Survey and patrol teams in rough country need to see what lies beyond the next ridge. They want a small, unarmed, battery-powered reconnaissance aircraft of the flying-wing type. Two people carry it in a vehicle and on foot, launch it from their existing elastic rail launcher, and get it back in a clearing with no runway or net. It flies on an autopilot and sends live pictures. Lamps at the wing tips help the crew to find it at dusk. Anyone near it must be able to disable the propeller from outside.

The maker is a small short-run workshop for light structures. It has no laminating room and cuts no hardened moulds for runs of this size.

| Need | Target or limit |
|---|---|
| Volume | 150 a year |
| Take-off mass | 4.5 kg |
| Endurance | 1.5 h at a mean 160 W, from the teams' 22.2 V packs |
| Span in flight | 1,650 mm at most |
| Carrying case, inside | 950 x 900 x 220 mm |
| Cameras | day and thermal; all round, from the horizon to straight down, at 60 deg/s or more |
| Other camera modules | up to 1 kg on the same mount |
| Launcher | carriage with a cross bar of 8 mm diameter; up to 8 g forward |
| Flight | up to 25 m/s and 4 g |
| Handling | 10 N on a wing tip, up or down |
| Recovery | steep, into a clearing; possible with the main battery dead; cameras must not strike first |
| Surroundings | -10 to +40 °C, damp grass; need not be watertight |

## Design

## What the launch, the air and the case ask

I budget 5.1 kg: airframe with wings 2.2, battery 1.45, cameras 0.65, drive 0.33, parachute 0.25, electronics 0.26. That exceeds the target, and I size the loads for it.

- Launch: 5.1 x 9.81 x 8 = 400 N, or 200 N on each of two hooks.
- Energy: 160 W x 1.5 h = 240 Wh. A 22.2 V, 12 Ah pack holds 266 Wh.
- Wing: 0.44 m² at 1,470 mm span. At a lift coefficient of 0.8 it flies from √(2 x 50 / (1.225 x 0.44 x 0.8)) = 15 m/s.

## Choices that fix the layout

| Question | Taken | Rejected | Why it loses |
|---|---|---|---|
| Fitting the case | outer wings fold | one-piece wing of 950 mm | same area, but induced drag rises by (1470/950)² = 2.4 times |
| | | plug-in outer wings | they fit, but leave two loose wings to align and connect at each launch |
| Fold direction | down, pin below the skin | up | lift would open the joint and hang on the lock |
| Propeller | behind | in front | a 332 mm disc would turn ahead of the cameras |
| Landing | parachute, on its back | belly slide | the turret hangs about 74 mm below the belly |
| Skin | formed sheet | printed shell | a 760 mm wide shell would need many joints |

The fold lies 380 mm from the centreline and each outer wing is 355 mm long, so the folded wings lie side by side. The battery sits between turret and spars, the parachute behind it, the motor last.

## Keeping the balance with another camera

I estimate the neutral point at y 400 (from the nose) and want the balance point between 370 and 380. It comes to about 379. A 1 kg module moves it forward by 0.35 x 258 / 5.45 = 17 mm. Three 12 mm foam blocks then move from behind the battery to its front. That brings back 1.45 x 36 / 5.45 = 10 mm, giving y 372.

## A fold that lift pushes shut

At 4 g an outer wing carries about 30 N, centred 155 mm out: 4.6 N m. The spars butt above z 1.5 and the pin lies at z -14.5, so the pin pulls at most 4.6 / 0.016 = 290 N. In double shear a 3.96 mm pin sees 12 MPa; 303 stainless yields at about 110 in shear.

Only downward loads and the small push of the joint's foam gasket reach the lock. 10 N at the tip plus the wing's weight make about 4 N m, or 170 N on a bolt 24 mm from the pin. Over the 2 mm from ear to spar this bends the bolt to 56 MPa, of 190 at yield. The bolt's bevel lets the closing wing push it back. A second ear takes the same bolt when the wing is folded, with some play.

## Metal spars in a plastic skin

Between 20 and -10 °C, ABS shrinks more than aluminium by 67e-6 x 344 x 30 = 0.7 mm along half the centre spar. The long spars therefore lie in elastic beads 1 mm thick. The plywood frames are bonded stiffly and need a climate test.

## Hooks, lid and parachute

Each hook plate has three M3 bolts over 122 mm of battery wall. The worst bolt takes about 90 N.

The lid covers battery and canopy. A servo turns a cam out of its hook, a spring bolt lifts its front, and the airflow swings it up until its forked tongue leaves the rear pin and draws out the canopy. The hook's pull is an estimated 16 N; the cam rubs on the hook and in its slot, so with friction of 0.3 at 17.5 mm it needs up to 2 x 16 x 0.3 x 0.0175 = 0.17 N m, and the servo gives 0.2 steadily. At 25 m/s suction on the lid adds about 383 Pa x 0.04 m² / 2 = 8 N; the 0.25 N m then needed lies within the servo's peak of 0.55. It also runs from a backup pack, and a finger can turn the cam through the nose hatch.

With a drag coefficient of 0.8, the 1.8 m canopy (2.5 m²) lowers 5.1 kg at about 6.3 m/s. Opened at 25 m/s it pulls 383 x 0.8 x 2.5 = 770 N, nearly twice the launch; bridle, eyes and walls must be worked out for it. The bridle is on the belly, so the aircraft lands turret uppermost.

## What each drive must turn

| Axis | Needed | Available |
|---|---|---|
| Elevon | 383 Pa x 0.0126 m² x 21 mm = 0.10 N m at 25 m/s | 0.3 N m; peak 0.82 |
| Camera tilt | 0.1 kg out of balance at 47 mm = 0.05 N m | 0.1 N m; peak 0.2 |
| Propeller | 160 W mean for the whole aircraft | 0.45 N m at 8,500 rpm = 400 W |

The servo's 14 mm arm drives a 21 mm horn. Each elevon turns on two pins and a middle fork. Pan and tilt each have a direct drive of the same design, with two thin bearings; a slip ring gives endless pan. Tilt runs from +10 to -90 deg, with stops 3 deg beyond.

## Pieces for 150 aircraft

| Family | Material and process | What it asks of the shape |
|---|---|---|
| Shells, wing skins, parachute tub | ABS, vacuum-formed, routed | open shapes that part on the chord plane; tub walls drafted 3 deg |
| Lids, frames, tips, elevons, fins, turret | PA12, powder-printed | ways out for powder; the elevons' inner pivots reamed |
| Ribs, decks, walls | 3 mm birch plywood, laser-cut | flat outlines, slots and tabs |
| Centre spars, cheeks, hooks | 7075 aluminium, laser-cut | pin holes reamed in a jig |
| Wing spars | 6061 aluminium, laser-cut and bent | bend radius 8 mm |
| Gimbal drives, pitot | 6061 aluminium, turned | bearing seats in one chucking |
| Pins, bolts | 303 stainless, turned | grooves, cross holes |
| Motor frame | phenolic laminate, laser-cut | flat |

Motor, folding blades, servos, cameras, radios, bearings and battery are bought.

## Leads across a moving joint

The motor's heavy leads run down the right side, the lighter leads mostly down the left. One four-core lead crosses each fold, with 75 mm stored where folding takes 43. Two arming plugs in series, one on top and one in the belly, cut the motor alone; a belly switch cuts the other drives. Two hoses join the pitot to the airspeed sensor. The radios sit on aluminium plates in the airflow, their antennas in the fins.

## Building and opening it

Frames, spars and wiring go into the open lower shell; the upper shell closes it. Wings are built separately, plugged in, pinned and clipped. The turret comes up from below and is screwed to its plate from above, through the hatch. The propeller goes on last, before the arming plugs. Its blades reach 39 mm lower than the turret, so the upper plug goes in only on the launcher. They also reach about 100 mm below the launcher's bar and could strike its rail, so they lie folded aft there, and the autopilot starts the motor only once the aircraft has left the rail. The hatch gives access to the autopilot and board screws. With the tub out, a driver reaches the motor's screws.

## Check against the brief

| Target | Verdict |
|---|---|
| 150 a year | processes fit: no hardened moulds, no laminating; hours per aircraft still to be worked out |
| 4.5 kg | missed: about 5.1 kg, to be weighed; the airframe would have to lose 0.6 of its 2.2 kg, and without laminating I know no cheap way, so I ask the buyer whether 5.1 kg will do |
| 1.5 h | to be tested: only 10% of the pack is in reserve, and the extra mass costs power: if 160 W is meant for 4.5 kg, 5.1 kg takes up to (5.1/4.5)^1.5 = 1.2 times that, 290 Wh, and mass must come off or the pack grow; cruise power and capacity at -10 °C are to be worked out |
| Span | met: 1,470 mm of 1,650 |
| Case | met: about 851 x 800 x 187 mm in 950 x 900 x 220, blades folded aft |
| Cameras | speed met by drive figures, 90 deg/s against 60; view missed astern: the propeller turns in it, about 17 deg to either side and down to 10 deg below the horizon, and the day camera also sees two 2 mm hook plates; for a look astern the autopilot brakes the motor, so that the blades fold aft out of the view, which costs height, and I ask the buyer whether the plates may stay in sight |
| Live pictures | not shown: the link's range past a ridge has to be calculated |
| 1 kg module | balance uncertain: y 372 is 2 mm inside the range, on estimated masses, to be weighed; rubber mounts to be tested at 8 g |
| Launcher, 8 g | hook fits the bar; the turret hangs about 63 mm below the bar's centre, so I ask the buyer whether the rail leaves that room; strength to be tested, at 214 N a hook with the 1 kg module |
| 25 m/s, 4 g | fold and elevon drive suffice by calculation; whole wing to be proof-loaded |
| 10 N at the tip | lock suffices by calculation, 170 N; tip and skins to be proof-loaded |
| Recovery | to be tested; a blade stopped upright reaches 107 mm above the crown and may strike first, so the drive must park the blades level, which it can't yet do |
| Propeller disabled from outside | met: pulling either arming plug cuts the motor; the one on top is in reach on the launcher, the one in the belly after landing, when the aircraft lies on its back and would have to be lifted to reach the first |
| Lamps to find it at dusk | lit while the main battery has charge, range to be tested; a feed from the backup pack is needed for a dead one and isn't in the model yet; each tip has a lamp on both faces, as after landing the upper ones are on the side toward the ground |
| Surroundings | to be tested; vented and drained, not watertight |

The balance point is close to its rear limit, so the neutral point needs a proper calculation before the first flight. The static ports lie on a cone, so airspeed needs calibrating in flight.

design.py (build123d, millimetres) builds the pieces and their assembly, and ends with product, the parts list, where each made piece names the folder of its shop programs. Its other words: bodies: what moves as one, the first standing still; joins: how the copies of a body hold; joints: a tree, each at 0 in the pose drawn; stops: copies that meet at the end of a range; loops: pins that close a linkage; followers: pushed along until they touch; springs: their two ends; cables: drawn only; order: each copy with the way it comes from, and how far; show: about six seconds of the product at work; yearly: how many are made in a year; spec: the ratings, loads, sizes and flows of such a product; drives: what moves each axis; tools: tool points with their payload; balances: it walks, flies, swims or balances. Part 1 of 4:

FILE: design.py
"""Flying-wing observation aircraft: pusher propeller, two elevons, folding outer wings, camera turret, parachute.

x runs to the left wing tip, y aft from the nose, z up from the chord plane, on which all shells part.
"""
import math
from functools import cache

from build123d import *


# ---------------------------------------------------------------- lines of the blended body (a B-spline net)
PLAN = [  # x, leading edge y, trailing edge y
    (0, 0, 663), (6, 0, 663), (17, 2, 663), (29, 6, 663), (39, 11, 663), (44, 14, 663),
    (50, 18, 660), (60, 26, 652), (76, 41, 639), (95, 69, 629), (114, 121, 622), (132, 196, 618),
    (160, 247, 615), (204, 286, 615), (260, 319, 620), (320, 351, 629), (358, 371, 635), (380, 383, 638),
]
EDGE = 0.9  # half the trailing edge's thickness
CHORD_STATIONS = (0, 0.001, 0.02, 0.07, 0.16, 0.28, 0.42, 0.57, 0.71, 0.83, 0.93, 1)  # shares of the chord
TOP = [  # heights over the chord plane: a row for each station of PLAN
    (0, 13.5, 26, 40.5, 59, 64.5, 60.5, 57, 53.5, 54.5, 56, 46), (0, 13.5, 26, 40.5, 59, 64.5, 60.5, 57, 53.5, 54.5, 56, 46),
    (0, 13, 25.5, 40, 58, 64, 59.5, 56.5, 54, 52.5, 55, 46), (0, 12.5, 25, 38.5, 55.5, 62.5, 58, 54.5, 52, 47, 55.5, 32.5),
    (0, 12, 24, 37, 53.5, 60.5, 56, 52, 48, 39.5, 43, 13), (0, 12, 23.5, 36, 52, 59, 55, 50.5, 45.5, 36.5, 37.5, EDGE),
    (0, 11.5, 22.5, 35, 50.5, 57.5, 53.5, 49, 42.5, 34, 27, EDGE), (0, 11, 21, 33.5, 47.5, 54, 51.5, 46.5, 38, 30, 14.5, EDGE),
    (0, 10.5, 18.5, 31, 42.5, 47.5, 48, 41.5, 32, 22.5, 8, EDGE), (0, 9.5, 15.5, 27, 34.5, 41, 43.5, 36.5, 27.5, 16.5, 7.5, EDGE),
    (0, 8.5, 13.5, 20.5, 29.5, 36.5, 37.5, 31, 23, 14, 6.5, EDGE), (0, 8, 12.5, 21, 29, 32.5, 31.5, 26, 19, 12.5, 6, EDGE),
    (0, 7.5, 11.5, 21, 25, 27, 26, 21.5, 16.5, 10.5, 5, EDGE), (0, 6, 10, 15.5, 20, 22.5, 22, 18, 12.5, 8, 3.5, EDGE),
    (0, 4.5, 8, 13, 18, 20, 19, 15, 10.5, 6.5, 3, EDGE), (0, 3.5, 6.5, 12, 16.5, 18.5, 17, 14, 10, 6, 2.5, EDGE),
    (0, 3, 6, 11.5, 15.5, 17.5, 16.5, 13.5, 9.5, 5.5, 2.5, EDGE), (0, 3, 6, 11, 15, 17, 16, 13, 9, 5.5, 2.5, EDGE),
]
BELLY = [  # depths under it; the full rear third gives the centre section its reflex
    (0, 13.5, 24, 39, 50, 52, 50.5, 48, 46, 40.5, 37, 32.5), (0, 13.5, 24, 39, 50, 52, 50.5, 48, 46, 40.5, 37, 32.5),
    (0, 13.5, 24, 39, 49.5, 52, 50, 48, 47, 40, 36.5, 31.5), (0, 13, 24, 39, 48.5, 51.5, 49, 47.5, 47.5, 37.5, 36.5, 21.5),
    (0, 13, 23.5, 38, 47, 50.5, 48, 46.5, 46, 33, 30, 8.5), (0, 13, 23.5, 37, 46.5, 49.5, 47.5, 46, 45, 30.5, 28.5, EDGE),
    (0, 12.5, 23, 36, 45, 48.5, 46.5, 45, 43.5, 29, 24, EDGE), (0, 12, 21.5, 34, 42.5, 46, 45, 43, 40, 27, 18, EDGE),
    (0, 10.5, 18.5, 30.5, 37, 40, 40.5, 37.5, 34, 24, 14, EDGE), (0, 9, 14.5, 23.5, 28.5, 32, 33.5, 30.5, 27.5, 23.5, 13.5, EDGE),
    (0, 7, 11, 16, 22, 26, 26.5, 25, 24.5, 22, 13.5, EDGE), (0, 6, 9.5, 15, 20.5, 22, 22, 21, 21.5, 20, 12.5, EDGE),
    (0, 5, 8, 13.5, 17, 18.5, 19, 19, 19, 17, 10.5, EDGE), (0, 4.5, 7, 11, 13.5, 15.5, 16, 15.5, 16, 13.5, 8.5, EDGE),
    (0, 3.5, 6.5, 9.5, 12, 12.5, 12, 12, 13, 12.5, 7.5, EDGE), (0, 3.5, 6, 9, 11, 11.5, 11, 10.5, 10, 8.5, 4.5, EDGE),
    (0, 3, 5.5, 8.5, 10.5, 11, 10.5, 9.5, 7.5, 5.5, 2.5, EDGE), (0, 3, 5.5, 8, 10, 10.5, 10.5, 9.5, 7.5, 5.5, 2.5, EDGE),
]
SWEEP, TAIL_SWEEP = 27.5, 7  # of the outer wing's leading and trailing edge
JOINT_X, SKIN_END_X, TIP_X, TAIL_Y = PLAN[-1][0], 700, 735, 662
JOINT_GAP = 0.3  # on each side of the fold
WALL = 1.0
GLUE, SKIN_GLUE, PIN_GLUE = 0.03, 0.09, 0.15  # bond lines: between faces, on a formed skin's rim or outside, round a pin in a printed hole
HULL_FLOOR = 20
STRIP_T, STRIP_HALF, STRIP_JOINT_X, STRIP_END_X, STRIP_CHORD = 0.9, (5, 3), 132, 373, 0.11  # the lap strips behind the leading edge's seam
BEAD, BEAD_FOOT, BEAD_HIGH = 1, 2, 2.6  # elastic bond of the long spars: its thickness, and its fillets' width and height

# ---------------------------------------------------------------- hatch and lid
COVER_WALL, REBATE, LEDGE, FLANGE, SEAM, SQUEEZE = 1.2, 2.2, 7, 5, 0.5, 0.5
HATCH_INSERT, HATCH_BOSS_END = 6, 8.6
HATCH_Y, HATCH_A, HATCH_B, HATCH_INSET = 141, 71, 96, 11
HATCH_SCREWS = [(0, HATCH_Y - HATCH_B + HATCH_INSET), (0, HATCH_Y + HATCH_B - HATCH_INSET), (HATCH_A - HATCH_INSET, HATCH_Y), (HATCH_INSET - HATCH_A, HATCH_Y)]
HATCH_RECESS, HATCH_WASHER = 1.2, 0.8
HATCH_SCREW_D, HATCH_SCREW_HEAD, HATCH_SCREW_LENGTH, HATCH_SCREW_NECK, HATCH_SCREW_SLOT = 11.5, 1.4, 9, 2, (8, 1, 0.6)
LID_CORNERS = [(95, 258), (95, 293), (67, 293), (58, 571), (34, 573), (16, 598), (16, 700)]
LID_RADIUS, LID_END_Y, TONGUE_END_Y, TONGUE_CORNER, SPINE_W = 8, 585, 660, 7.5, 16
LID_REBATE, LID_LEDGE, LID_SQUEEZE, LID_SEAL, SEAL_END_Y = 3.2, 5, 1, (1.3, 4.3), 651  # the seal's edges lie so far inside the opening
GIRDER_X, GIRDER_T, GIRDER = 49.5, 1.6, [(274.5, 38), (428, 34), (565, 24)]  # the lid's side ribs and their lower edge
CROSS_RIB_T, CROSS_RIB_Z, KEEL_T, KEEL_Z, LID_PLAY = 3, 42, 4, 41, 0.3
LID_HOOK_W, LID_HOOK_H, LID_RAMP = 13, 8, 2
PULL_AT, PULL_SIZE = (80, 275), (21, 23)
LID_HINGE_Y, LID_HINGE_Z, LID_PIN, LID_OPENS = 666, 40.5, 24, 70
KNUCKLE_R, HEEL, FORK = 4, 6, 3.4
LANYARD_Y, LANYARD_Z = 508, 49.5
PLUG_AT, PLUG_D, PLUG_PROUD, PLUG_NECK, PLUG_SOCKET = (-125, 351), 16, 1.9, 10, 14
BELLY_PLUG_AT = (-125, 286)  # the second arming plug, in reach when the aircraft lies on its back
WELL, WELL_AFT, WELL_DEPTH, WELL_WALL = (26, 44), 9, 12, 1.2  # the oval finger well round the arming plug
LOCK_PLATE, LOCK_PLATE_AT = (46, 17), (350, 494.5)  # the flush strip that the wing lock's knob stands in

# ---------------------------------------------------------------- frames
PLY, LARGEST_HOLE = 3, 30
NOSE_FRAME_Y, MID_FRAME_Y, LATCH_FRAME_Y, FRONT_SPAR_Y, MAIN_SPAR_Y, REAR_WEB_Y, MOTOR_FRAME_Y = 60, 181, 264.5, 428, 475, 568, 641.5
SPAR_T, WING_SPAR_T, CHEEK_T = 2, 2.5, 1.5
BAY_X, RIB_X, WING_RIB_X = 53.5, 190, 545
TRAY_Z, TUB_Z, TUB_TOP, ESC_TRAY_Z = -35, -9, 22, -19  # upper faces; the tub's underside and rim
TRAY_TABS, TAB, TUB_WALL, TUB_PLAY, PACK = (285, 384), 12, 0.8, (0.5, 1.5), (96, 128, 52)
TUB_SCREW_Y, TUB_DRAIN_Y = 520, 442
# The pack lies forward with the camera drawn. For a heavier one it is set back by one to three blocks, which then go ahead of it:
# the balance point stays between y 370 and 380, ahead of the neutral point at y 400
BATTERY, BATTERY_FRONT, STOP_TAB, BLOCK, BLOCKS = (90, 110, 72), 281, 30, (88, 24, 12), 3
BATTERY_Y, STOP_Y, BLOCK_TRAVEL = BATTERY_FRONT + BATTERY[1] / 2, BATTERY_FRONT - PLY / 2, BLOCKS * BLOCK[2]
STRAP_YS, STRAP_W, STRAP_T, HANDLE = (305, 367), 20, 2, (76, 15, 15)  # the lifting tape's span, width and rise
LEAD_EXIT = (18, 17)  # on the pack's top
POWER_WAY_X, SIGNAL_WAY_X = -80, 80  # the holes that the leads run through
SPAR_CUT_Z, SPAR_RIM, SPAR_ROOT_RIM, SPAR_POST = 33, 4.5, 8.5, 5  # the front spar's top under the lid; chords and posts round the windows
SPAR_POSTS = (100, 130, 160, 190, 217, 244, 270, 295, 320, 344)
RADIO, RADIO_AT, RADIO_PLATE, RADIO_STUDS, RADIO_PLATE_T, RADIO_SEAT = (60, 34, 12), (23, 520), (78, 38), 70, 1.5, 4.5
HOOK_Y, HOOK_T, HOOK_BOLTS, HOOK_BOLT_Z, HOOK_WASHER = 318, 2, (-28, 36, 94), -27, (3.2, 9, 0.8)
BAR_D, BAR_Z = 8, -60.5  # the cross bar of the rail launcher's carriage, which runs behind the turret
EYES, EYE_D, EYE_CHAMFER = [(-7, -50), (94, -48)], 4, 0.6  # the bridle's eyes in each hook plate: from the hook, and height
FRONT_EYE_Y, REAR_EYE_Y = (HOOK_Y + y for y, _ in EYES)
BRIDLE_KNOT_Y = 470  # the knot lies taped here, and its legs to the front and the rear eyes along these corners
BRIDLE_BIGHTS = ([(8, 430), (10, 370), (10, FRONT_EYE_Y), (24, FRONT_EYE_Y), (36, FRONT_EYE_Y)], [(20, 430), (20, 359), (36, 359), (36, REAR_EYE_Y)])
VENT_XS, VENT_Y, DRAIN_YS, DRAIN_D = (-16, -8, 0, 8, 16), 586, (190, 272, 436), 4
SWITCH_AT, SWITCH_Z, SWITCH_RIM, SWITCH_CUT, SWITCH_DEPTH, SWITCH_TILT, SWITCH_WELL = (-30, 222), -42.5, (21, 24, 2), (19.2, 22), 12.5, 10, (32, 30)
SWITCH_TABS, SWITCH_TAB = [(0, -5.5), (0, 5.5), (7, -5.5), (7, 5.5)], 7.5

# ---------------------------------------------------------------- wing fold and lock
FOLD_Z, FOLD, LUG_R, HEEL_R, PIN_D = -14.5, 170, 4.5, 9, 4
BRIDGE = (-5, 1.5)  # the band in which the ribs cross the spars
RIB_GAP, LUG_NOTCH, LOCK_HOLE = 3.1, 68, 4.3  # the inner rib stands back for the gasket
BUTT_RELIEF, STOW_HOLE = 0.5, 5.2  # the spars butt only above the bridge; the stow ear's wide hole takes up the scatter of the heels
RIVET_HOLE, RIVETS = 3.1, [(12, -2), (38, 0)]  # from the joint, and height
SPAR_BEND_X, SPAR_BEND, SPAR_BEND_R, SPAR_LEG, STUB_END_X = 424, 24, 8, 285, 430
GUIDE, GUIDE_BORE, BOLT_NOSE, BOLT_TRAVEL, KNOB_AT, SPRING_SEAT = (9.8, 12.8, 40.5), 6.25, 8.6, 7.5, -11, -20.5
LOCK_X, LOCK_Y, LOCK_Z, EAR_R = JOINT_X - RIB_GAP - PLY - GUIDE[1] / 2, MAIN_SPAR_Y + 5.2, 6, 4.3
EAR_ROOT = (8, 13.5)  # the top of the lock ear's arm at its root: from the joint, and height
EAR_CORNER = 1  # the radius of the lock ear's leading corner
SPRING_D, SPRING_WIRE, SPRING_COILS, SPRING_FREE, SPRING_LENGTH = 5.5, 0.5, 10, 24, 18
DOWEL_Y, GASKET_T, GASKET_RIM = 545, 5, 4.5
LOOP_Y, LEAD_WAY_D, WING_PLUG = 455, 12, (8.2, 14)  # where the wing's lead crosses the fold; its grommets' holes; each half of its plug
BOLT_PROFILE = [(0, BOLT_NOSE), (1.5, BOLT_NOSE), (1.98, BOLT_NOSE - 0.5), (1.98, -0.5), (3, -0.5), (3, SPRING_SEAT), (2, SPRING_SEAT), (2, -25.5), (0, -25.5)]
BEVEL, BEVEL_Z = 45, 5.7  # on the side of the nose that the closing wing's ear meets; it begins inside the spar
KNOB_THREAD, KNOB_RELIEF, KNOB_STEM, KNOB_SLOT = 3, (2.2, 1.3), 4, (6, 1, 0.6)
KNOB_PROFILE = [(0, -2.6), (1.15, -2.6), (1.5, -2.2), (1.5, 3), (KNOB_STEM / 2, 3), (KNOB_STEM / 2, 10.4), (4.5, 10.4), (4.5, 11.9), (0, 11.9)]
HINGE_GRIP = WING_SPAR_T + 2 * CHEEK_T
CLIP_AT, CLIP_GROOVE = -HINGE_GRIP - 0.1, (3.2, 0.7)
PIN_PROFILE = [(0, -8), (1.68, -8), (1.98, -7.6), (1.98, 0), (3.4, 0), (3.4, 1.5), (0, 1.5)]

# ---------------------------------------------------------------- elevons and their linkage
ELEVON_X, ELEVON_Y, ELEVON_Z, HINGE_SWEEP, ELEVON_THROW = 404, 592, 0.3, 9.6, 20
HINGE_LENGTH = (SKIN_END_X - ELEVON_X) / math.cos(math.radians(HINGE_SWEEP))
ELEVON_GAP, LIP, NOSE_RADII, ELEVON_REFLEX = 0.8, 3.4, (5.6, 3.6), 3  # at neutral the trailing edge stands so many degrees up
MID_PIN, MID_FORK, MID_PLAY = 3, (4, 6, 14), 0.25  # the middle hinge: its fork's width and height, and its foot's width
HINGE = Plane((ELEVON_X, ELEVON_Y, ELEVON_Z), x_dir=Vector(1, 0, 0).rotate(Axis.Z, HINGE_SWEEP), z_dir=(0, 0, 1))  # x along the hinge
LINK_X, SERVO_Y, ARM, HORN, HORN_T = -14.5, -36, 14, 21, 2
HORN_HOLE, PIVOT_HOLE, PIVOT_DEPTH, STUB_X = 1.55, 2.03, 12, LINK_X - 2.5  # the horn's eye is drilled, the pivot under it reamed; the tip's pivot floats
ROD_LENGTH = math.hypot(SERVO_Y, HORN - ARM)
SERVO, SERVO_AXIS, SERVO_EARS, EAR_T, SPLINE_D, SPLINE_H = (30, 10, 30), 7.5, (10.5, -25.5), 1.5, 5, 4
SPLINE_TEETH, SPLINE_ROOT, SPLINE_PLAY = 24, 4.4, 0.05
SERVO_TOP_X = LINK_X + SPLINE_H - 1
SERVO_SCREW_X, SERVO_SCREW_Z = SERVO_TOP_X + SERVO[2] / 2, -7.4
WINDOW, WINDOW_AT = (40, 46), (0.5, SERVO_Y - SERVO_AXIS)
WEB_Y = -9.5
SERVO_SOCKET, SERVO_PLUG, SERVO_SOCKET_AT = (10, 4.6, 14), (8, 2.6, 10), (14.5, WINDOW_AT[1] - (WINDOW[1] - 1) / 2, -2)

# ---------------------------------------------------------------- fairings, fins, lamps, pitot
FAIRING = [(500, 396, 1.5, -15, 15), (516, 395, 5, -21, 21), (543, 393.5, 8.5, -33, 33), (570, 392, 8.5, -41, 41),  # y, x, half width, bottom, top
           (594, 391, 9, -46, 46), (608, 390.5, 7.5, -40, 40), (616, 390, 5, -22, 22), (621, 390, 2, -6, 6)]
FIN_X, FIN_LIP_Y = 340, 616
BOOM = [(568, FIN_X, 2, 2, 7), (585, FIN_X, 8, -3, 14), (606, FIN_X, 10, -5, 18), (630, FIN_X, 12, -6, 18),
        (652, FIN_X, 11, -4, 16), (669, FIN_X, 6.5, -1, 12), (677, FIN_X, 1.5, 4, 7)]
FIN = [(4, 634, 676, 6.5), (-28, 648, 677, 4.5), (-54, 650, 678, 3)]  # z, front, rear, thickness
ANTENNA, ANTENNA_Y, ANTENNA_TOP, COAX_Y = (1, 10, 60), 663, 9, 598  # upright in each fin
LAMP_AT, LAMP_R, LAMP_HALF, LENS_WALL = (719.5, 629, 4), 6.5, 25, 0.5
LAMP_LOW = -5.2  # the seat of the lamp on each tip's lower face
TIP_ROUND, TIP_RAKE, TIP_CORNER, TIP_SPIGOT = 5, 13, 10, 8
PITOT_X, PITOT_Z, PROBE_Y, CONE_Y, SOCKET_Y = 274, 1, 211, 254, 317
CONE_LENGTH, PROBE_LENGTH = SOCKET_Y - CONE_Y, CONE_Y - PROBE_Y
CONE_R, CONE_BORES, STATIC_PORT = (4.8, 13), ((14, 32), (6, CONE_LENGTH)), 20
PROBE_R, PROBE_NOSE, PROBE_SHANK = 4, 2, [(2.98, 0), (2.98, -8), (1.4, -8), (1.4, -13)]
PROBE_BORES = ((3.5, 4), (1.8, PROBE_SHANK[-1][1]))  # diameter, and the z down to which it runs

# ---------------------------------------------------------------- propeller drive
SHAFT_Z, PROP_Y, COWL_END_Y, COWL_END_R, DUCT_R = 4, 705, 688, 26, 23.5
MOTOR_Y, MOTOR_D, MOTOR_PCD, BELL_END = MOTOR_FRAME_Y + PLY / 2, 43, 25, 46
YOKE, BLADE_PIN_X, BLADE_ROOT, SLOT_FLOOR, BLADE_FOLD = (50, 14, 10), 20, 8, 4.25, 92.5
BLADE_HOLE, BLADE_SCREW, BLADE_SHANK = 3, 20, 13.2
COWL_SPIGOT, COWL_SLOTS, COWL_SLOT = 5, 14, (2.5, 12, 678)  # the slots' width, length and y
STUD_Z, STUD_LENGTH = PROP_Y - YOKE[2] / 2 - MOTOR_Y, 18
BLADE = [(28, 7.4, 6.6, 30), (34, 9, 6, 34), (45, 26, 4.6, 33), (60, 31, 3.8, 28), (75, 29, 3.2, 23), (90, 26, 2.8, 20), (105, 22, 2.4, 17),  # radius, chord, thickness, pitch angle
         (120, 18, 2, 15), (135, 14, 1.7, 13), (150, 10, 1.3, 12), (166, 6, 1, 11)]

# ---------------------------------------------------------------- turret
PAN_Y, TILT_Z, TURRET_R, DRUM_R, DRUM_EDGE_R, DRUM_HALF, TURRET_WALL = 121, -76, 53, 47, 43.5, 30, 1.6
CHEEK_X, SKIRT_Z, YOKE_TOP, FLANGE_WALL = DRUM_HALF + 0.6, 28, 53, 3
TILT_FLANGE_X, COVER_T, COVER_R, COVER_PCD = 12, 2.5, 41.7, 76
TILT_RANGE, TILT_OVERRUN = (-90, 10), 3  # the stops stand so many degrees past the controller's limits
TILT_LUG, TILT_LUG_R, TILT_LUG_ANGLE, TILT_RIB = (8, 5, 5), 32, 230, (20, 3)  # the lug's length, width and height, its radius and angle; the ribs' length and thickness
CHEEK_SCREWS = [(-41, 13), (-41, -13)]
LENS_X, DAY_Z, THERMAL_Z, DAY_WINDOW, THERMAL_WINDOW = -8.5, 8, -18, (22, -39), (18, -35.5)  # windows: diameter, seat
CAMERA_SCREWS = [(-22, DAY_Z + 4), (12, DAY_Z + 4), (-20, THERMAL_Z), (2, THERMAL_Z)]  # y, z
FRONT_BEARING, REAR_BEARING, IDLER_BEARING = (20, 27, 4), (15, 21, 4), (10, 19, 5)  # 6704, 6702, 6800
FRONT_BEARING_Z, STACK_Z, STACK, REAR_BEARING_Z, HOUSING_TOP, DRIVE_TOP = 5.3, 13, 8, 23.4, 27, 29  # from the output flange's face
ROTOR_Z, ROTOR_LENGTH = STACK_Z - 2, STACK + 4
DRIVE_R, DRIVE_PCD, HOUSING_TAPPED, FLANGE_PCD, SHAFT_BORE, LEAD_HOLE = 24, 44, 5.5, 27, 9, (-15, 4)
# The thin rings are bonded in sliding fits. The front bearing locates each shaft; the rear one's outer ring and the idler's inner ring float
SHAFT_OUTSIDE = [(7.2, 30.8), (7.49, 30.4), (7.49, REAR_BEARING_Z), (8.48, REAR_BEARING_Z), (8.48, ROTOR_Z), (9.7, ROTOR_Z), (9.99, ROTOR_Z - 0.5),
                 (9.99, FRONT_BEARING_Z), (11, FRONT_BEARING_Z), (11, 4), (17, 4), (17, 0)]
SHAFT_PILOT = [(6.7, -2), (7, -1.7), (7, 0), (17, 0)]
HOUSING_INSIDE = [(20.4, HOUSING_TOP), (20.02, HOUSING_TOP - 0.4), (20.02, STACK_Z), (19.4, STACK_Z), (19.4, 8.6), (13.8, 8.6), (13.51, 8.3),
                  (13.51, FRONT_BEARING_Z), (12.5, FRONT_BEARING_Z), (12.5, 4.5)]
CAP_OUTSIDE = [(12, REAR_BEARING_Z), (12, 26), (19.7, 26), (20, 26.3), (20, HOUSING_TOP), (DRIVE_R, HOUSING_TOP), (DRIVE_R, DRIVE_TOP)]
CAP_INSIDE = [(10.8, REAR_BEARING_Z), (10.51, REAR_BEARING_Z + 0.3), (10.51, 27.7), (9.5, 27.7), (9.5, DRIVE_TOP)]
SPACER_RADII, SPACER_LENGTH = (10.04, 11), ROTOR_Z - FRONT_BEARING_Z - FRONT_BEARING[2]
AXLE_OUTSIDE = [(4.7, 6.5), (4.99, 6.1), (4.99, 0.7), (6.2, 0.7), (6.2, 0), (COVER_R, 0), (COVER_R, -COVER_T)]
AXLE_BORE = 6
IDLER_SEAT_R, IDLER_SEAT_INSIDE = 11, [(9.8, 0), (9.51, 0.3), (9.51, IDLER_BEARING[2]), (8.4, IDLER_BEARING[2]), (8.4, 6)]
PLATE_T, DAMPER_H, DAMPER_SQUARE, SLIP_RING_SCREWS, SLIP_RING_FLANGE, SLIP_RING_SPACER = 2.5, 10, 56, 28, 2, 3
PAN_Z = TILT_Z + YOKE_TOP
PLATE_Z = PAN_Z + DRIVE_TOP
DECK_Z = PLATE_Z - DAMPER_H
LIFT = DRUM_R - TILT_Z

# ---------------------------------------------------------------- parachute latch and avionics
LATCH_Y, CAM_Z, CAM_T, CAM_R, LATCH_TURN = 256, 44, 2, 17.5, 80
LEVER, LEVER_W, LEVER_ANGLE = 54, 6, -110  # the cam's tail, by which a finger turns it through the hatch
EJECTOR_Y, EJECTOR_Z = LATCH_FRAME_Y + PLY / 2 + GUIDE[1] / 2, CAM_Z - 0.1 - LID_HOOK_H
# The board lies lengthwise, its rear edge in a slot of the latch frame. Its three screws and the autopilot's four stand under the hatch's opening
BOARD, BOARD_AT, BOARD_HOLES = (104, 76, 1.6), (-30, 213.5), [(-48, 26), (-48, -34), (5, -10)]
STANDOFF_M, STANDOFF_PITCH, STANDOFF_L, STANDOFF_STUD, STANDOFF_AF, STANDOFF_DEPTH = 3, 0.5, 6, 6, 5.5, 4.5
AUTOPILOT_AT, AUTOPILOT_SQUARE = (32, 177), 30.5
GNSS_AT, GIMBAL_BOARD_AT, BACKUP_AT, AIRSPEED_AT, ESC_Y = (76, 232), (66, 131), (-66, 131), (80, 186), 605
ESC, SOCKET_PITCH, SOCKET_FLOOR, GYRO = (32, 50, 12), 4.6, 3, (16, 16, 3)
LEAD_PITCH, XT60, XT60_LENGTH, XT60_SHROUD, XT60_X, XT60_Z = 7.2, (15.6, 8.2), 16, 7.5, -33, 42  # the heavy leads; the XT60 plug's section
BOARD_PLUGS = {"motor": (-32.5, 25), "arming": (-13, 25), "battery": (13.5, 25), "switch": (39, 25), "gimbal": (-46, 4), "backup": (-47, -12),
               "autopilot": (-30, -32), "right wing": (-8, -32), "latch": (6, -32), "left wing": (20, -32), "video": (31, -32)}
DECK_WINDOWS = [((0, 76), 64, 18), ((-26, 164), 46, 20), ((76, 167), 36, 14), ((-80, 166), 30, 16), ((-44, 198), 104, 22), ((-26, 241), 140, 30), ((78, 232), 32, 20),
                ((38, 210), 48, 18)]  # centre, width, length
BOARD_Z = DECK_Z + STANDOFF_L
BOARD_PLACE = Location((*BOARD_AT, BOARD_Z), 90)
BOARD_SCREWS = [tuple((BOARD_PLACE * Pos(spot)).position)[:2] for spot in BOARD_HOLES]


# ================================================================ the skin
def fair(rows, t):
    """The cubic B-spline over rows, at t from 0 to 1."""
    spans = len(rows) - 3
    k = min(max(int(t * spans), 0), spans - 1)
    knot = lambda i: min(max(i - 3, 0), spans) / spans
    d = list(rows[k:k + 4])
    for r in (1, 2, 3):
        for j in range(3, r - 1, -1):
            a = (t - knot(k + j)) / (knot(k + j + 4 - r) - knot(k + j))
            d[j] = [p + a * (q - p) for p, q in zip(d[j - 1], d[j])]
    return d[3]


def solve(rising, value, low, high):
    """Where a rising function reaches the value."""
    for _ in range(24):
        middle = (low + high) / 2
        low, high = (middle, high) if rising(middle) < value else (low, middle)
    return (low + high) / 2


def steps(start, end, count):
    return [start + (end - start) * k / count for k in range(count + 1)]


@cache
def station(x, side):
    """The net of the section at x, above (side 1) or below (-1). Outside the joint the wing tapers straight."""
    table, out = TOP if side > 0 else BELLY, abs(x) - JOINT_X
    if out < 0:
        u = solve(lambda t: fair(PLAN, t)[0], abs(x), 0, 1)
        (_, nose, tail), heights = fair(PLAN, u), fair(table, u)
    else:
        _, root_nose, root_tail = PLAN[-1]
        nose, tail = root_nose + out * math.tan(math.radians(SWEEP)), root_tail + out * math.tan(math.radians(TAIL_SWEEP))
        heights = [z * (tail - nose) / (root_tail - root_nose) for z in table[-1]]
    return [(nose + s * (tail - nose), z) for s, z in zip(CHORD_STATIONS, heights)]


def skin_point(x, v, side, depth=0):
    """The point of the section at x (v: 0 at the nose, 1 at the tail) that lies depth inside the skin."""
    y, z = fair(station(x, side), v)
    if depth:
        along = [(q - p) / 1e-4 for p, q in zip((y, z), fair(station(x, side), v + 1e-4))]
        span = Vector(1, *((q - p) / 0.1 for p, q in zip(fair(station(x - 0.05, side), v), fair(station(x + 0.05, side), v))))
        normal = span.cross(Vector(0, *along)).normalized()
        y, z = y - depth * (normal.Y - span.Y * normal.X), z - depth * (normal.Z - span.Z * normal.X)
    return x, y, side * z


@cache
def height(x, y, side=1, depth=0):
    """z of the surface that lies depth inside the skin."""
    return skin_point(x, solve(lambda v: skin_point(x, v, side, depth)[1], y, 0, 1.02), side, depth)[2]


def on_skin(x, y, side=1, depth=0):
    """A place on that surface, its z square to it and outward."""
    slope = Vector(height(x - 1, y, side) - height(x + 1, y, side), height(x, y - 1, side) - height(x, y + 1, side), 2) * side
    return Plane((x, y, height(x, y, side)), x_dir=Vector(0, 1, 0).cross(slope), z_dir=slope).offset(-depth).location


def closed(curve, *corners):
    ends = [curve @ 1, *corners, curve @ 0]
    return Wire([curve, *(Edge.make_line(a, b) for a, b in zip(ends, ends[1:]))])


@cache
def hull(side, depth, zone):
    """All of a zone that lies more than depth inside the upper or the lower skin; it runs on past the chord plane, an inner one also past the tail."""
    vs, floor = [-0.012 - depth / 400, *steps(0, 1, 27), *([1.012 + depth / 400] if depth else [])], -side * (HULL_FLOOR + depth)
    sections = []
    for x in zone:
        points = [skin_point(x, v, side, depth) for v in vs]
        sections.append(closed(Edge.make_spline(points, parameters=vs), (x, points[-1][1], floor), (x, points[0][1], floor)))
    return Solid.make_loft(sections)


def aerofoil(x, depth, last=1.0, bend=lambda x, y, z: (x, y, z)):
    """The whole section at x, depth inside the skin, from the nose back to v = last."""
    vs = steps(0.004, last, 24)
    upper, lower = (Edge.make_spline([bend(*skin_point(x, v, side, depth)) for v in vs], parameters=vs) for side in (1, -1))
    return Wire([upper, Edge.make_line(upper @ 1, lower @ 1), lower, Edge.make_line(lower @ 0, upper @ 0)])


def wing_block(x0, x1, depth, last=1.0, count=1, **more):
    return Solid.make_loft([aerofoil(x, depth, last, **more) for x in steps(x0, x1, count)])


def web(start, end, thickness, depth=WALL + GLUE, count=20):
    """The outline of an upright frame from one place of the plan to another, in its own plane (length, z)."""
    start, end = Vector(start), Vector(end)
    way = (end - start).normalized()
    aside = Vector(-way.Y, way.X) * (thickness / 2)
    runs = steps(0, (end - start).length, count)
    room = lambda p, side: side * min(side * height(q.X, q.Y, side, depth) for q in (p + aside, p - aside))
    upper, lower = (Edge.make_spline([(s, room(start + way * s, side)) for s in runs], parameters=runs) for side in (1, -1))
    face = Face(Wire([upper, Edge.make_line(upper @ 1, lower @ 1), lower, Edge.make_line(lower @ 0, upper @ 0)]))
    return face if face.normal_at().Z > 0 else -face


def cross_web(y, x0, x1, thickness, depth=WALL + GLUE):
    """A frame across the span, drawn in x and z."""
    return web((x0, y), (x1, y), thickness, depth, max(round((x1 - x0) / 10), 6)).translate((x0, 0, 0))


def rib_web(x, y0, y1, thickness, depth=WALL + GLUE):
    """A frame along the chord, drawn in y and z."""
    return web((x, y0), (x, y1), thickness, depth, 36).translate((y0, 0, 0))


def lighten(places, rim):
    """Cuts a round hole at each (length, x, y) of the open sketch; rim is left above and below it."""
    for s, x, y in places:
        top, bottom = height(x, y, 1, WALL), height(x, y, -1, WALL)
        with Locations((s, round(top + bottom) / 2)):
            Circle(min(int(top - bottom - 2 * rim), LARGEST_HOLE) / 2, mode=Mode.SUBTRACT)


def flip(v, hand):
    return Vector(hand * Vector(v).X, Vector(v).Y, Vector(v).Z)


def upright(origin, way=(1, 0, 0), hand=1):
    """The place of a flat piece that stands on edge along way; hand -1 gives the right wing's."""
    return Plane(flip(origin, hand), x_dir=flip(way, hand), z_dir=flip(way, hand).cross(Vector(0, 0, 1))).location


STATIONS = [fair(PLAN, u)[0] for u in steps(0, 1, 30)]
CENTRE = (*(-x for x in STATIONS[:0:-1]), *STATIONS)
BODY = tuple(x for x in CENTRE if abs(x) < 115)
OUTER = (JOINT_X + 0.1, SKIN_END_X + 4)
UNDER_LEDGE, LID_FRAME_END = LID_REBATE + WALL + GLUE, REAR_WEB_Y - 4


def prism(sketch, low=-100, high=100):
    return Compound([Solid.extrude(face.translate((0, 0, low)), (0, 0, high - low)) for face in sketch.faces()])


def layer(sketch, top, bottom, side=1, zone=BODY):
    """What lies between two depths under the upper or the lower skin, over an outline of the plan."""
    return (prism(sketch, *sorted((side, 100 * side))) & hull(side, top, zone)) - hull(side, bottom, zone)


def patch(centre, width, length, radius=0):
    """A rectangle of the plan."""
    with BuildSketch() as outline:
        with Locations(centre):
            Rectangle(width, length)
        if radius:
            fillet(outline.vertices(), radius)
    return outline.sketch


def pod(rows, wall=0):
    """A loft along y through ellipses."""
    sections = []
    for t in steps(0, 1, 20):
        y, x, half, low, high = fair(rows, t)
        across, upright = half - wall, (high - low) / 2 - 2 * wall
        if across > 0.9 and upright > 0.9:
            turns = steps(0, 2 * math.pi, 16)
            points = [(x + across * math.sin(a), y, (high + low) / 2 - upright * math.cos(a)) for a in turns[:-1]]
            sections.append(Wire([Edge.make_spline(points, periodic=True, parameters=turns)]))
    return Solid.make_loft(sections)


def turned(profile):
    """A piece turned about z from its (radius, z) outline."""
    with BuildPart() as piece:
        with BuildSketch(Plane.XZ):
            with BuildLine():
                Polyline(*profile, close=True)
            make_face()
        revolve(axis=Axis.Z)
    return piece.part


def ring(bore, outside, low, high):
    return turned([(bore / 2, low), (outside / 2, low), (outside / 2, high), (bore / 2, high)])


def plate(sketch, thickness):
    """A flat piece, centred on its sketch."""
    with BuildPart() as piece:
        extrude(sketch.sketch, amount=thickness / 2, both=True, dir=(0, 0, 1))
    return piece.part


def mirrored(left):
    with BuildPart() as right:
        mirror(left, about=Plane.YZ)
    return right.part


def circle_of(diameter, count, start=0):
    return [(diameter / 2 * math.cos(math.radians(start + 360 * k / count)), diameter / 2 * math.sin(math.radians(start + 360 * k / count))) for k in range(count)]


def square_of(centre, width, length):
    return [(centre[0] + i * width / 2, centre[1] + j * length / 2) for i in (1, -1) for j in (1, -1)]


def both(half):
    """The corners of an outline that is symmetric about x = 0."""
    return [*half, *((-x, y) for x, y in half[::-1])]


def spline_corners(play=0):
    """The servos' 24-tooth output spline."""
    tips, roots = circle_of(SPLINE_D + play, SPLINE_TEETH), circle_of(SPLINE_ROOT + play, SPLINE_TEETH, 180 / SPLINE_TEETH)
    return [corner for tooth in zip(tips, roots) for corner in tooth]


# ================================================================ shells and covers
def hatch_outline(grow=0):
    """An oval of fourteen arcs."""
    points = [((HATCH_A + grow) * math.sin(a), HATCH_Y - (HATCH_B + grow) * math.cos(a)) for a in steps(0, 2 * math.pi, 28)]
    with BuildSketch() as outline:
        with BuildLine():
            for k in range(0, 28, 2):
                ThreePointArc(*points[k:k + 3])
        make_face()
    return outline.sketch


def lid_outline(grow=0, start=0, end=800):
    with BuildSketch() as outline:
        Polygon(*both(LID_CORNERS), align=None)
        fillet(outline.vertices(), LID_RADIUS + 1)
        if grow:
            offset(amount=grow)
        with Locations((0, (start + end) / 2)):
            Rectangle(300, end - start, mode=Mode.INTERSECT)
    return outline.sketch


def well_outline(grow=0, spot=PLUG_AT):
    with BuildSketch() as outline:
        with Locations((spot[0], spot[1] + WELL_AFT)):
            SlotOverall(WELL[1] + 2 * grow, WELL[0] + 2 * grow, rotation=90)
    return outline.sketch


def lock_plate_outline(hand, grow=0):
    return patch((hand * LOCK_PLATE_AT[0], LOCK_PLATE_AT[1]), LOCK_PLATE[0] + 2 * grow, LOCK_PLATE[1] + 2 * grow, 3 + grow)


def upper_cutouts():
    with BuildSketch() as cutouts:
        add([hatch_outline(), lid_outline(), well_outline(), lock_plate_outline(1), lock_plate_outline(-1)])
        with Locations((FIN_X, COAX_Y), (-FIN_X, COAX_Y)):  # the antennas' leads, under the booms
            SlotOverall(18, 4, rotation=90)
        with Locations((PITOT_X, SOCKET_Y + 7)):
            SlotOverall(28, 12, rotation=90)
    return cutouts.sketch


def radio_windows(grow=0):
    return [patch((hand * RADIO_AT[0], RADIO_AT[1]), RADIO_PLATE[1] + 2 + 2 * grow, RADIO_PLATE[0] + 2 + 2 * grow, 4 + grow) for hand in (1, -1)]


def lug_notches(x):
    return [(x, y) for y in (FRONT_SPAR_Y, MAIN_SPAR_Y)]


def lower_cutouts():
    with BuildSketch() as cutouts:
        with Locations((0, PAN_Y)):
            Circle(TURRET_R + 1.5)
        for y, length in ((HOOK_Y, 35), (HOOK_Y + EYES[1][0], 20)):  # hooks and rear eyes
            with Locations(*[(hand * (BAY_X + PLY / 2 + HOOK_T / 2), y) for hand in (1, -1)]):
                SlotOverall(length, 4, rotation=90)
        add([*radio_windows(), patch(SWITCH_AT, *SWITCH_WELL, 3), well_outline(spot=BELLY_PLUG_AT)])
        with Locations(*[(0, y) for y in DRAIN_YS]):
            Circle(DRAIN_D / 2)
        with Locations(*[(x, VENT_Y) for x in VENT_XS]):  # cooling air inlet
            SlotOverall(24, 4, rotation=90)
        with Locations(*lug_notches(JOINT_X), *lug_notches(-JOINT_X)):
            SlotOverall(LUG_NOTCH, HINGE_GRIP + 1.5)
        with Locations((PITOT_X, SOCKET_Y + 7)):
            SlotOverall(28, 12, rotation=90)
    return cutouts.sketch


def centre_shell(side, cutouts):
    with BuildPart() as shell:
        with BuildSketch(Plane.XY.offset(side * SKIN_GLUE)):
            with Locations((0, TAIL_Y)):
                Rectangle(2 * (JOINT_X - JOINT_GAP), TAIL_Y + 10, align=(Align.CENTER, Align.MAX))
        extrude(amount=side * 100)
        add(hull(side, 0, CENTRE), mode=Mode.INTERSECT)
        add(hull(side, WALL, CENTRE), mode=Mode.SUBTRACT)
        extrude(cutouts, amount=100, both=True, mode=Mode.SUBTRACT)
    return shell.part


def make_upper_shell():
    return centre_shell(1, upper_cutouts())


def make_lower_shell():
    return centre_shell(-1, lower_cutouts())


@cache
def leading_edge(depth, last):
    """The centre section's nose from fold to fold, depth inside the skin and back to v = last."""
    vs = steps(-last, last, 11)
    return Solid.make_loft([closed(Edge.make_spline([skin_point(x, abs(v), math.copysign(1, v), depth) for v in vs], parameters=vs)) for x in CENTRE])


def lap_strip(x0, x1):
    """Bonded half into the lower shell's leading edge, it guides the upper shell's rim and laps the seam."""
    with BuildPart() as strip:
        with BuildSketch(Plane.XZ):  # it narrows with the wing
            first, last = (STRIP_HALF[0] if abs(x) < STRIP_END_X else STRIP_HALF[1] for x in (x0, x1))
            Polygon((x0, -first), (x1, -last), (x1, last), (x0, first), align=None)
        extrude(amount=-FRONT_SPAR_Y)
        add(leading_edge(WALL + SKIN_GLUE, 0.17), mode=Mode.INTERSECT)
        add(leading_edge(WALL + SKIN_GLUE + STRIP_T, 0.2), mode=Mode.SUBTRACT)
    return strip.part


def make_nose_strip():
    return lap_strip(0.3 - STRIP_JOINT_X, STRIP_JOINT_X - 0.3)


def make_left_inner_strip():
    with BuildPart() as strip:
        add(lap_strip(STRIP_JOINT_X, STRIP_END_X))
        with BuildSketch(Plane.XZ.offset(-SOCKET_Y)):  # the pitot's hoses
            with Locations((PITOT_X, PITOT_Z)):
                SlotOverall(12, 4.4)
        extrude(amount=-30, mode=Mode.SUBTRACT)
    return strip.part


def make_right_inner_strip():
    return lap_strip(-STRIP_END_X, -STRIP_JOINT_X)


def plug_well(spot, side):
    """A fingertip goes down its rear slope and under the plug's head."""
    face, rear = Plane(on_skin(*spot, side)), WELL_AFT + WELL[1] / 2

    def hollow(wall):
        with BuildPart() as room:
            with BuildSketch(Plane(face.origin, x_dir=face.y_dir, z_dir=face.x_dir)):
                floor = -WELL_DEPTH - wall
                Polygon((-20, 10), (-20, floor), (rear / 2 + wall / 2, floor), (rear + 6, -1.2 * wall), (rear + 6, 10), align=None)
            extrude(amount=25, both=True)
            add(prism(well_outline(wall, spot)), mode=Mode.INTERSECT)
        return room.part

    with BuildPart() as well:
        add(hollow(WELL_WALL) & hull(side, WALL + GLUE, CENTRE))
        add(layer(well_outline(4, spot), WALL + GLUE, WALL + 1, side, CENTRE))
        add(hollow(0), mode=Mode.SUBTRACT)
        with Locations(face):
            Cylinder(PLUG_D / 2 + PIN_GLUE, 40, mode=Mode.SUBTRACT)
    return well.part


def make_arming_well():
    return plug_well(PLUG_AT, 1)


def make_belly_well():
    return plug_well(BELLY_PLUG_AT, -1)


def make_switch_well():
    """It sinks the master switch into the belly, clear of the launcher and the grass."""
    width, length = SWITCH_WELL
    with BuildPart() as well:
        add(prism(patch(SWITCH_AT, width + 2 * WELL_WALL, length + 2 * WELL_WALL, 3 + WELL_WALL), high=SWITCH_Z + 1.5) & hull(-1, WALL + GLUE, BODY))
        add(layer(patch(SWITCH_AT, width + 8, length + 8, 7), WALL + GLUE, WALL + 1, -1))
        add(prism(patch(SWITCH_AT, width, length, 3), high=SWITCH_Z), mode=Mode.SUBTRACT)
        add(prism(patch(SWITCH_AT, *SWITCH_CUT)), mode=Mode.SUBTRACT)
    return well.part


@cache
def make_left_lock_plate():
    x, y = LOCK_PLATE_AT
    with BuildPart() as strip:
        add(layer(lock_plate_outline(1, -0.4), 0, WALL + 0.5, zone=CENTRE))
        add(layer(patch((x - 1.5, y), LOCK_PLATE[0] + 3, LOCK_PLATE[1] + 6, 3), WALL + GLUE, WALL + 1.2, zone=CENTRE))  # its flange under the skin
        with BuildSketch():
            with Locations((LOCK_X, LOCK_Y - KNOB_AT + BOLT_TRAVEL / 2)):
                SlotCenterToCenter(BOLT_TRAVEL + 0.6, KNOB_STEM + 0.8, rotation=90)
        extrude(amount=30, mode=Mode.SUBTRACT)
    return strip.part


def make_right_lock_plate():
    return mirrored(make_left_lock_plate())


def make_hatch_frame():
    """Bonded under the skin, it gives the hatch its rebate."""
    with BuildSketch() as ledge:
        add(hatch_outline(FLANGE))
        add(hatch_outline(-LEDGE), mode=Mode.SUBTRACT)
        with Locations(*HATCH_SCREWS):
            Circle(8.5)
    with BuildPart() as frame:
        add(layer(ledge.sketch, WALL + GLUE, REBATE + WALL))
        add(layer(hatch_outline(), 0, REBATE), mode=Mode.SUBTRACT)
        with Locations(*[on_skin(*at, depth=HATCH_BOSS_END) for at in HATCH_SCREWS]):
            Cylinder(4.5, HATCH_BOSS_END - REBATE - WALL / 2, align=(Align.CENTER, Align.CENTER, Align.MIN))
            Cylinder(2.5, 20, mode=Mode.SUBTRACT)
    return frame.part


def lid_rebate(start, end):
    with BuildPart() as frame:
        add(layer(lid_outline(FLANGE, start, end) - lid_outline(-LID_LEDGE), WALL + GLUE, LID_REBATE + WALL))
        add(layer(lid_outline(0, start - 2, end + 2), 0, LID_REBATE), mode=Mode.SUBTRACT)
    return frame.part


def make_lid_frame():
    """The lid's rebate, back to the rear web."""
    return lid_rebate(0, LID_FRAME_END)


def tongue_frame(hand):
    """It carries the rebate on past the motor frame, on one side of the tongue."""
    with BuildPart() as frame:
        add(lid_rebate(LID_FRAME_END + 0.2, SEAL_END_Y + 0.5))
        split(bisect_by=Plane.YZ, keep=Keep.TOP if hand > 0 else Keep.BOTTOM)
    return frame.part


def make_left_tongue_frame():
    return tongue_frame(1)


def make_right_tongue_frame():
    return tongue_frame(-1)


def make_hatch():
    with BuildSketch() as bosses:
        with Locations(*HATCH_SCREWS):
            Circle(7)
    with BuildPart() as hatch:
        add(layer(hatch_outline(-SEAM), 0, COVER_WALL))
        add(layer(bosses.sketch, COVER_WALL / 2, REBATE))
        with Locations(*[on_skin(*at, depth=HATCH_RECESS) for at in HATCH_SCREWS]):
            Cylinder(HATCH_SCREW_D / 2 + 0.4, 3, align=(Align.CENTER, Align.CENTER, Align.MIN), mode=Mode.SUBTRACT)
            Cylinder(2.25, 10, mode=Mode.SUBTRACT)
    return hatch.part


def make_lid():
    toe, post = CAM_Z - 0.1, LATCH_Y + CAM_R + 1
    (front, _), *_, (rear, _) = GIRDER
    inside, wall, ear = GIRDER_X - GIRDER_T / 2, BAY_X - PLY / 2 - LID_PLAY, PULL_AT[0] + 6
    with BuildPart() as ribs:
        for hand in (1, -1):
            with BuildSketch(Plane.YZ.offset(hand * GIRDER_X)):
                Polygon(*GIRDER, (rear, 70), (front, 70), align=None)
            extrude(amount=GIRDER_T / 2, both=True)
            with BuildSketch(Plane.XZ.offset(-front - 6)):  # tapered fingers centre it between the bay's walls
                Polygon(*[(hand * x, z) for x, z in ((inside, 33), (inside + 1, 33), (wall, 42), (wall, 70), (inside, 70))][::hand], align=None)
            extrude(amount=-8)
        with BuildSketch(Plane.XZ.offset(-front)):  # from the hook out into the ears
            Polygon(*both([(GIRDER_X, CROSS_RIB_Z), (ear, CROSS_RIB_Z - 3), (ear, 70)]), align=None)
            with Locations((XT60_X, XT60_Z - 2)):
                RectangleRounded(XT60[0] + 3, XT60[1] + 5.5, 1.5, mode=Mode.SUBTRACT)
        extrude(amount=-CROSS_RIB_T)
        add(hull(1, COVER_WALL / 2, BODY), mode=Mode.INTERSECT)
    with BuildPart() as lid:
        add(layer(lid_outline(-SEAM, end=LID_END_Y), 0, COVER_WALL))
        add(ribs.part)
        for y in (358, 458):
            add(layer(patch((0, y), 2 * GIRDER_X, 2), COVER_WALL / 2, 3))
        with BuildSketch(Plane.YZ):  # the hook that the latch cam holds down and the ejector lifts
            crown, foot = height(0, post, 1, 2), toe - LID_HOOK_H
            Polygon((post - 6.5, toe), (post - 6.5, foot + 1), (post - 5.5, foot), (post + 4, foot), (post + 4, crown), (post, crown), (post, toe), align=None)
        extrude(amount=LID_HOOK_W / 2, both=True)
        with BuildSketch(Plane.XZ.offset(-post)):  # ramps on which the cam draws the lid onto its seal
            for hand in (1, -1):
                Polygon(*[(hand * x, z) for x, z in ((1.5, toe), (LID_HOOK_W / 2, toe - LID_RAMP), (LID_HOOK_W / 2, toe + 1), (1.5, toe + 1))][::hand], align=None)
        extrude(amount=7, mode=Mode.SUBTRACT)
        with BuildSketch(Plane.XZ.offset(-LANYARD_Y)):  # the eye by which it pulls the canopy out
            with Locations((0, LANYARD_Z)):
                Circle(3.5)
                Rectangle(7, height(0, LANYARD_Y, 1, 2) - LANYARD_Z, align=(Align.CENTER, Align.MIN))
                Circle(1.3, mode=Mode.SUBTRACT)
        extrude(amount=2, both=True)
        for hand in (1, -1):  # flush finger pulls
            face = Plane(on_skin(hand * PULL_AT[0], PULL_AT[1]))
            with BuildSketch(face.offset(-0.9)):
                RectangleRounded(14, 17, 2)
            extrude(amount=-3)
            with BuildSketch(face.offset(1)):
                RectangleRounded(11, 14, 1.5)
                with Locations((0, 2.5)):
                    RectangleRounded(5, 13, 1.5, mode=Mode.SUBTRACT)
            extrude(amount=-3.6, mode=Mode.SUBTRACT)
            with BuildSketch(face.offset(1)):
                RectangleRounded(*PULL_SIZE, 3)
                RectangleRounded(PULL_SIZE[0] - 2, PULL_SIZE[1] - 2, 2, mode=Mode.SUBTRACT)
            extrude(amount=-1.45, mode=Mode.SUBTRACT)
    return lid.part


def make_lid_tongue():
    lap = LID_END_Y - 48
    with BuildSketch() as outline:
        add(lid_outline(-SEAM, LID_END_Y + GLUE, TONGUE_END_Y))
        fillet(outline.vertices().group_by(Axis.Y)[-1], TONGUE_CORNER)
    with BuildPart() as keel:
        with BuildSketch(Plane.YZ):
            Polygon((lap, 50), (REAR_WEB_Y, KEEL_Z), (TONGUE_END_Y - 1, KEEL_Z), (TONGUE_END_Y - 1, 70), (lap, 70), align=None)
        extrude(amount=KEEL_T / 2, both=True)
        add(hull(1, COVER_WALL + 0.8, BODY), mode=Mode.INTERSECT)
    with BuildPart() as tongue:
        add(layer(outline.sketch, 0, COVER_WALL))
        add(layer(patch((0, (LID_END_Y + TONGUE_END_Y) / 2), SPINE_W - 2, TONGUE_END_Y - LID_END_Y - 2), COVER_WALL / 2, 2.4))
        add(layer(patch((0, (lap + LID_END_Y) / 2 + 2), SPINE_W + 2, LID_END_Y - lap + 8), COVER_WALL + GLUE, 2.8))  # laps under the lid
        add(keel.part)
        with BuildSketch(Plane.YZ):
            with Locations((LID_HINGE_Y, LID_HINGE_Z)):
                Circle(KNUCKLE_R)
                Rectangle(HEEL, KNUCKLE_R, align=(Align.MIN, Align.MIN))  # the heel: at the end of the swing it levers the fork off the pin
                with Locations((-6, 1.2)):
                    Rectangle(12, 3.8)
                with Locations((HEEL, 0)):
                    SlotCenterToCenter(2 * HEEL, FORK, mode=Mode.SUBTRACT)
        extrude(amount=SPINE_W / 2 - 0.3, both=True)
    return tongue.part

def make_hatch_seal():
    return layer(hatch_outline(-1) - hatch_outline(-3.6), COVER_WALL - SQUEEZE, REBATE)


def make_lid_seal():
    return layer(lid_outline(-LID_SEAL[0], end=SEAL_END_Y) - lid_outline(-LID_SEAL[1]), COVER_WALL - LID_SQUEEZE, LID_REBATE)


def make_hatch_screw():
    r = HATCH_SCREW_D / 2
    with BuildPart() as screw:
        add(turned([(0, -HATCH_SCREW_LENGTH), (1.5, -HATCH_SCREW_LENGTH), (2, 0.5 - HATCH_SCREW_LENGTH), (2, -HATCH_SCREW_NECK),
                    (1.5, -HATCH_SCREW_NECK), (1.5, 0), (r, 0), (r, HATCH_SCREW_HEAD), (0, HATCH_SCREW_HEAD)]))
        with BuildSketch(Plane.XY.offset(HATCH_SCREW_HEAD)):
            SlotOverall(*HATCH_SCREW_SLOT[:2])
        extrude(amount=-HATCH_SCREW_SLOT[2], mode=Mode.SUBTRACT)
    return screw.part


def tail_radius(angle):
    """From the motor's axis to the shells' end, at an angle from the bottom."""
    across, rise = math.sin(angle), -math.cos(angle)
    return solve(lambda r: abs(SHAFT_Z + r * rise) - abs(height(abs(r * across), TAIL_Y, 1 if SHAFT_Z + r * rise > 0 else -1)), 0, 20, 44)


def make_cowl():
    def section(t, wall, y=None):
        """From the shells' end (t = 0) to the round mouth (t = 1)."""
        turns, points = steps(0, 2 * math.pi, 24), []
        for a in turns[:-1]:
            r = min(tail_radius(a), 42)
            r += (COWL_END_R - r) * (0.35 * t + 0.65 * t * t) - wall
            points.append((r * math.sin(a), y or TAIL_Y + 0.15 + t * (COWL_END_Y - TAIL_Y), SHAFT_Z - r * math.cos(a)))
        return Wire([Edge.make_spline(points, periodic=True, parameters=turns)])

    with BuildPart() as spigot:  # it centres the cowl in the shells
        add(Solid.make_loft([section(0, 1.4, y) for y in (TAIL_Y - COWL_SPIGOT, TAIL_Y + 1)]))
        add(Solid.make_loft([section(0, 2.8, y) for y in (TAIL_Y - COWL_SPIGOT - 1, TAIL_Y + 2)]), mode=Mode.SUBTRACT)
        with Locations((0, TAIL_Y, LID_HINGE_Z)):
            Box(2 * LID_CORNERS[-1][0] + 6, 20, 20, mode=Mode.SUBTRACT)
    floor = LID_HINGE_Z + Vector(HEEL, FORK / 2).rotate(Axis.Z, -LID_OPENS).Y
    with BuildPart() as cowl:
        add(Solid.make_loft([section(t, 0) for t in steps(0, 1, 4)]))
        add(Solid.make_loft([section(t, 2) for t in steps(-0.05, 0.75, 4)]), mode=Mode.SUBTRACT)
        add(spigot.part)
        with BuildSketch(Plane.XZ.offset(-MOTOR_Y)):  # air duct round the motor, bonded to the motor frame
            with Locations((0, SHAFT_Z)):
                Circle(DUCT_R + 1.5)
        extrude(amount=MOTOR_Y - COWL_END_Y + 2)
        with Locations((0, LID_HINGE_Y + 0.8, LID_HINGE_Z - 2)):  # seat for the lid's heel, down to the duct
            Box(LID_PIN - 2, 8.6, 13, align=(Align.CENTER, Align.CENTER, Align.MAX))
        with Locations(Location((0, LID_HINGE_Y, LID_HINGE_Z), (0, 90, 0))):
            Cylinder(3.2, LID_PIN)
            Cylinder(1.5 + PIN_GLUE, 60, mode=Mode.SUBTRACT)
        with Locations((0, LID_HINGE_Y, floor)):
            Box(SPINE_W, 2 * HEEL + 4, 20, align=(Align.CENTER, Align.CENTER, Align.MIN), mode=Mode.SUBTRACT)
        with Locations(Location((0, COWL_END_Y, SHAFT_Z), (90, 0, 0))):
            Cylinder(DUCT_R, 100, mode=Mode.SUBTRACT)
        for angle in steps(40, 320, COWL_SLOTS - 1):  # cooling slots
            with BuildSketch(Location((0, COWL_SLOT[2], SHAFT_Z), (0, angle, 0))):
                SlotOverall(COWL_SLOT[1], COWL_SLOT[0], rotation=90)
            extrude(amount=50, mode=Mode.SUBTRACT)
    return cowl.part


@cache
def make_left_fin():
    def section(z, front, rear, thick):
        turns = steps(0, 2 * math.pi, 16)
        points = [(FIN_X + thick / 2 * math.cos(a), (front + rear + (rear - front) * math.sin(a)) / 2, z) for a in turns[:-1]]
        return Wire([Edge.make_spline(points, periodic=True, parameters=turns)])

    with BuildPart() as fin:
        add(pod(BOOM))
        add(Solid.make_loft([section(*row) for row in FIN], ruled=True))
        add(pod(BOOM, 1.1) & Solid.make_box(40, 58, 40, Plane((FIN_X - 20, 590, -15))), mode=Mode.SUBTRACT)
        add(wing_block(FIN_X - 16, FIN_X + 16, -SKIN_GLUE, last=1.0002, count=4), mode=Mode.SUBTRACT)
        with Locations((FIN_X, FIN_LIP_Y, 0)):  # the lower lip ends blunt
            Box(40, 60, 20, align=(Align.CENTER, Align.MAX, Align.MAX), mode=Mode.SUBTRACT)
        with Locations((FIN_X, ANTENNA_Y, ANTENNA_TOP)):  # the antenna goes in from below, its lead first
            Box(ANTENNA[0] + 2 * PIN_GLUE, ANTENNA[1] + 2 * PIN_GLUE, 70, align=(Align.CENTER, Align.CENTER, Align.MAX), mode=Mode.SUBTRACT)
        with Locations(Location((FIN_X, ANTENNA_Y - 12, ANTENNA_TOP - 2), (90, 0, 0))):
            Cylinder(2, 16, mode=Mode.SUBTRACT)
    return fin.part


def make_right_fin():
    return mirrored(make_left_fin())


def make_pitot_socket():
    with BuildPart() as socket:
        with BuildSketch(Plane.XY.offset(PITOT_Z)):
            with BuildLine():
                side = Spline((PITOT_X + CONE_R[1], SOCKET_Y), (PITOT_X + 14.8, SOCKET_Y + 22), (PITOT_X + 13.5, SOCKET_Y + 48), (PITOT_X + 7, SOCKET_Y + 72))
                spigot = PITOT_X + CONE_BORES[0][0] / 2 - PIN_GLUE
                Polyline(side @ 1, (PITOT_X, SOCKET_Y + 72), (PITOT_X, SOCKET_Y - 12), (spigot, SOCKET_Y - 12), (spigot, SOCKET_Y), side @ 0)
            make_face()
        revolve(axis=Axis((PITOT_X, 0, PITOT_Z), (0, 1, 0)))
        add(wing_block(PITOT_X - 18, PITOT_X + 18, -SKIN_GLUE, count=4), mode=Mode.SUBTRACT)
        with Locations((PITOT_X, SOCKET_Y + 38, 0)):  # both lips end blunt
            Box(40, 60, 40, align=(Align.CENTER, Align.MIN, Align.CENTER), mode=Mode.SUBTRACT)
        with BuildSketch(Plane.XZ.offset(-SOCKET_Y)):  # the two hoses are sealed in here with silicone
            with Locations((PITOT_X - 2.5, PITOT_Z), (PITOT_X + 2.5, PITOT_Z)):
                Circle(1.65)
        extrude(amount=30, both=True, mode=Mode.SUBTRACT)
    return socket.part


def make_pitot_cone():
    (wide, deep), (narrow, _) = CONE_BORES
    with BuildPart() as cone:
        add(turned([(wide / 2, 0), (CONE_R[1], 0), (CONE_R[0], CONE_LENGTH), (narrow / 2, CONE_LENGTH), (narrow / 2, deep), (wide / 2, deep)]))
        with Locations(Location((0, 0, STATIC_PORT), (0, 90, 0))):
            Cylinder(0.75, 40, mode=Mode.SUBTRACT)
    return cone.part


def make_pitot_probe():
    (wide, step), (narrow, end) = PROBE_BORES
    with BuildPart() as probe:
        add(turned([(wide / 2, step), (wide / 2, PROBE_LENGTH), (PROBE_R, PROBE_LENGTH), (PROBE_R, 0), *PROBE_SHANK, (narrow / 2, end), (narrow / 2, step)]))
        fillet(probe.edges().group_by(Axis.Z)[-1].sort_by(SortBy.LENGTH)[-1], PROBE_NOSE)
    return probe.part


# ================================================================ frames of the centre section
def sink(y, thickness, half, play=0):
    """Lowers the open sketch's top edge under the lid's rebate."""
    zone = Face.make_rect(2 * half, 100).translate((0, 51, 0))
    add(zone - cross_web(y, -half - 4, half + 4, thickness, UNDER_LEDGE + play), mode=Mode.SUBTRACT)


def cut_box(x0, x1, z0, z1):
    with Locations(((x0 + x1) / 2, (z0 + z1) / 2)):
        Rectangle(abs(x1 - x0), abs(z1 - z0), mode=Mode.SUBTRACT)
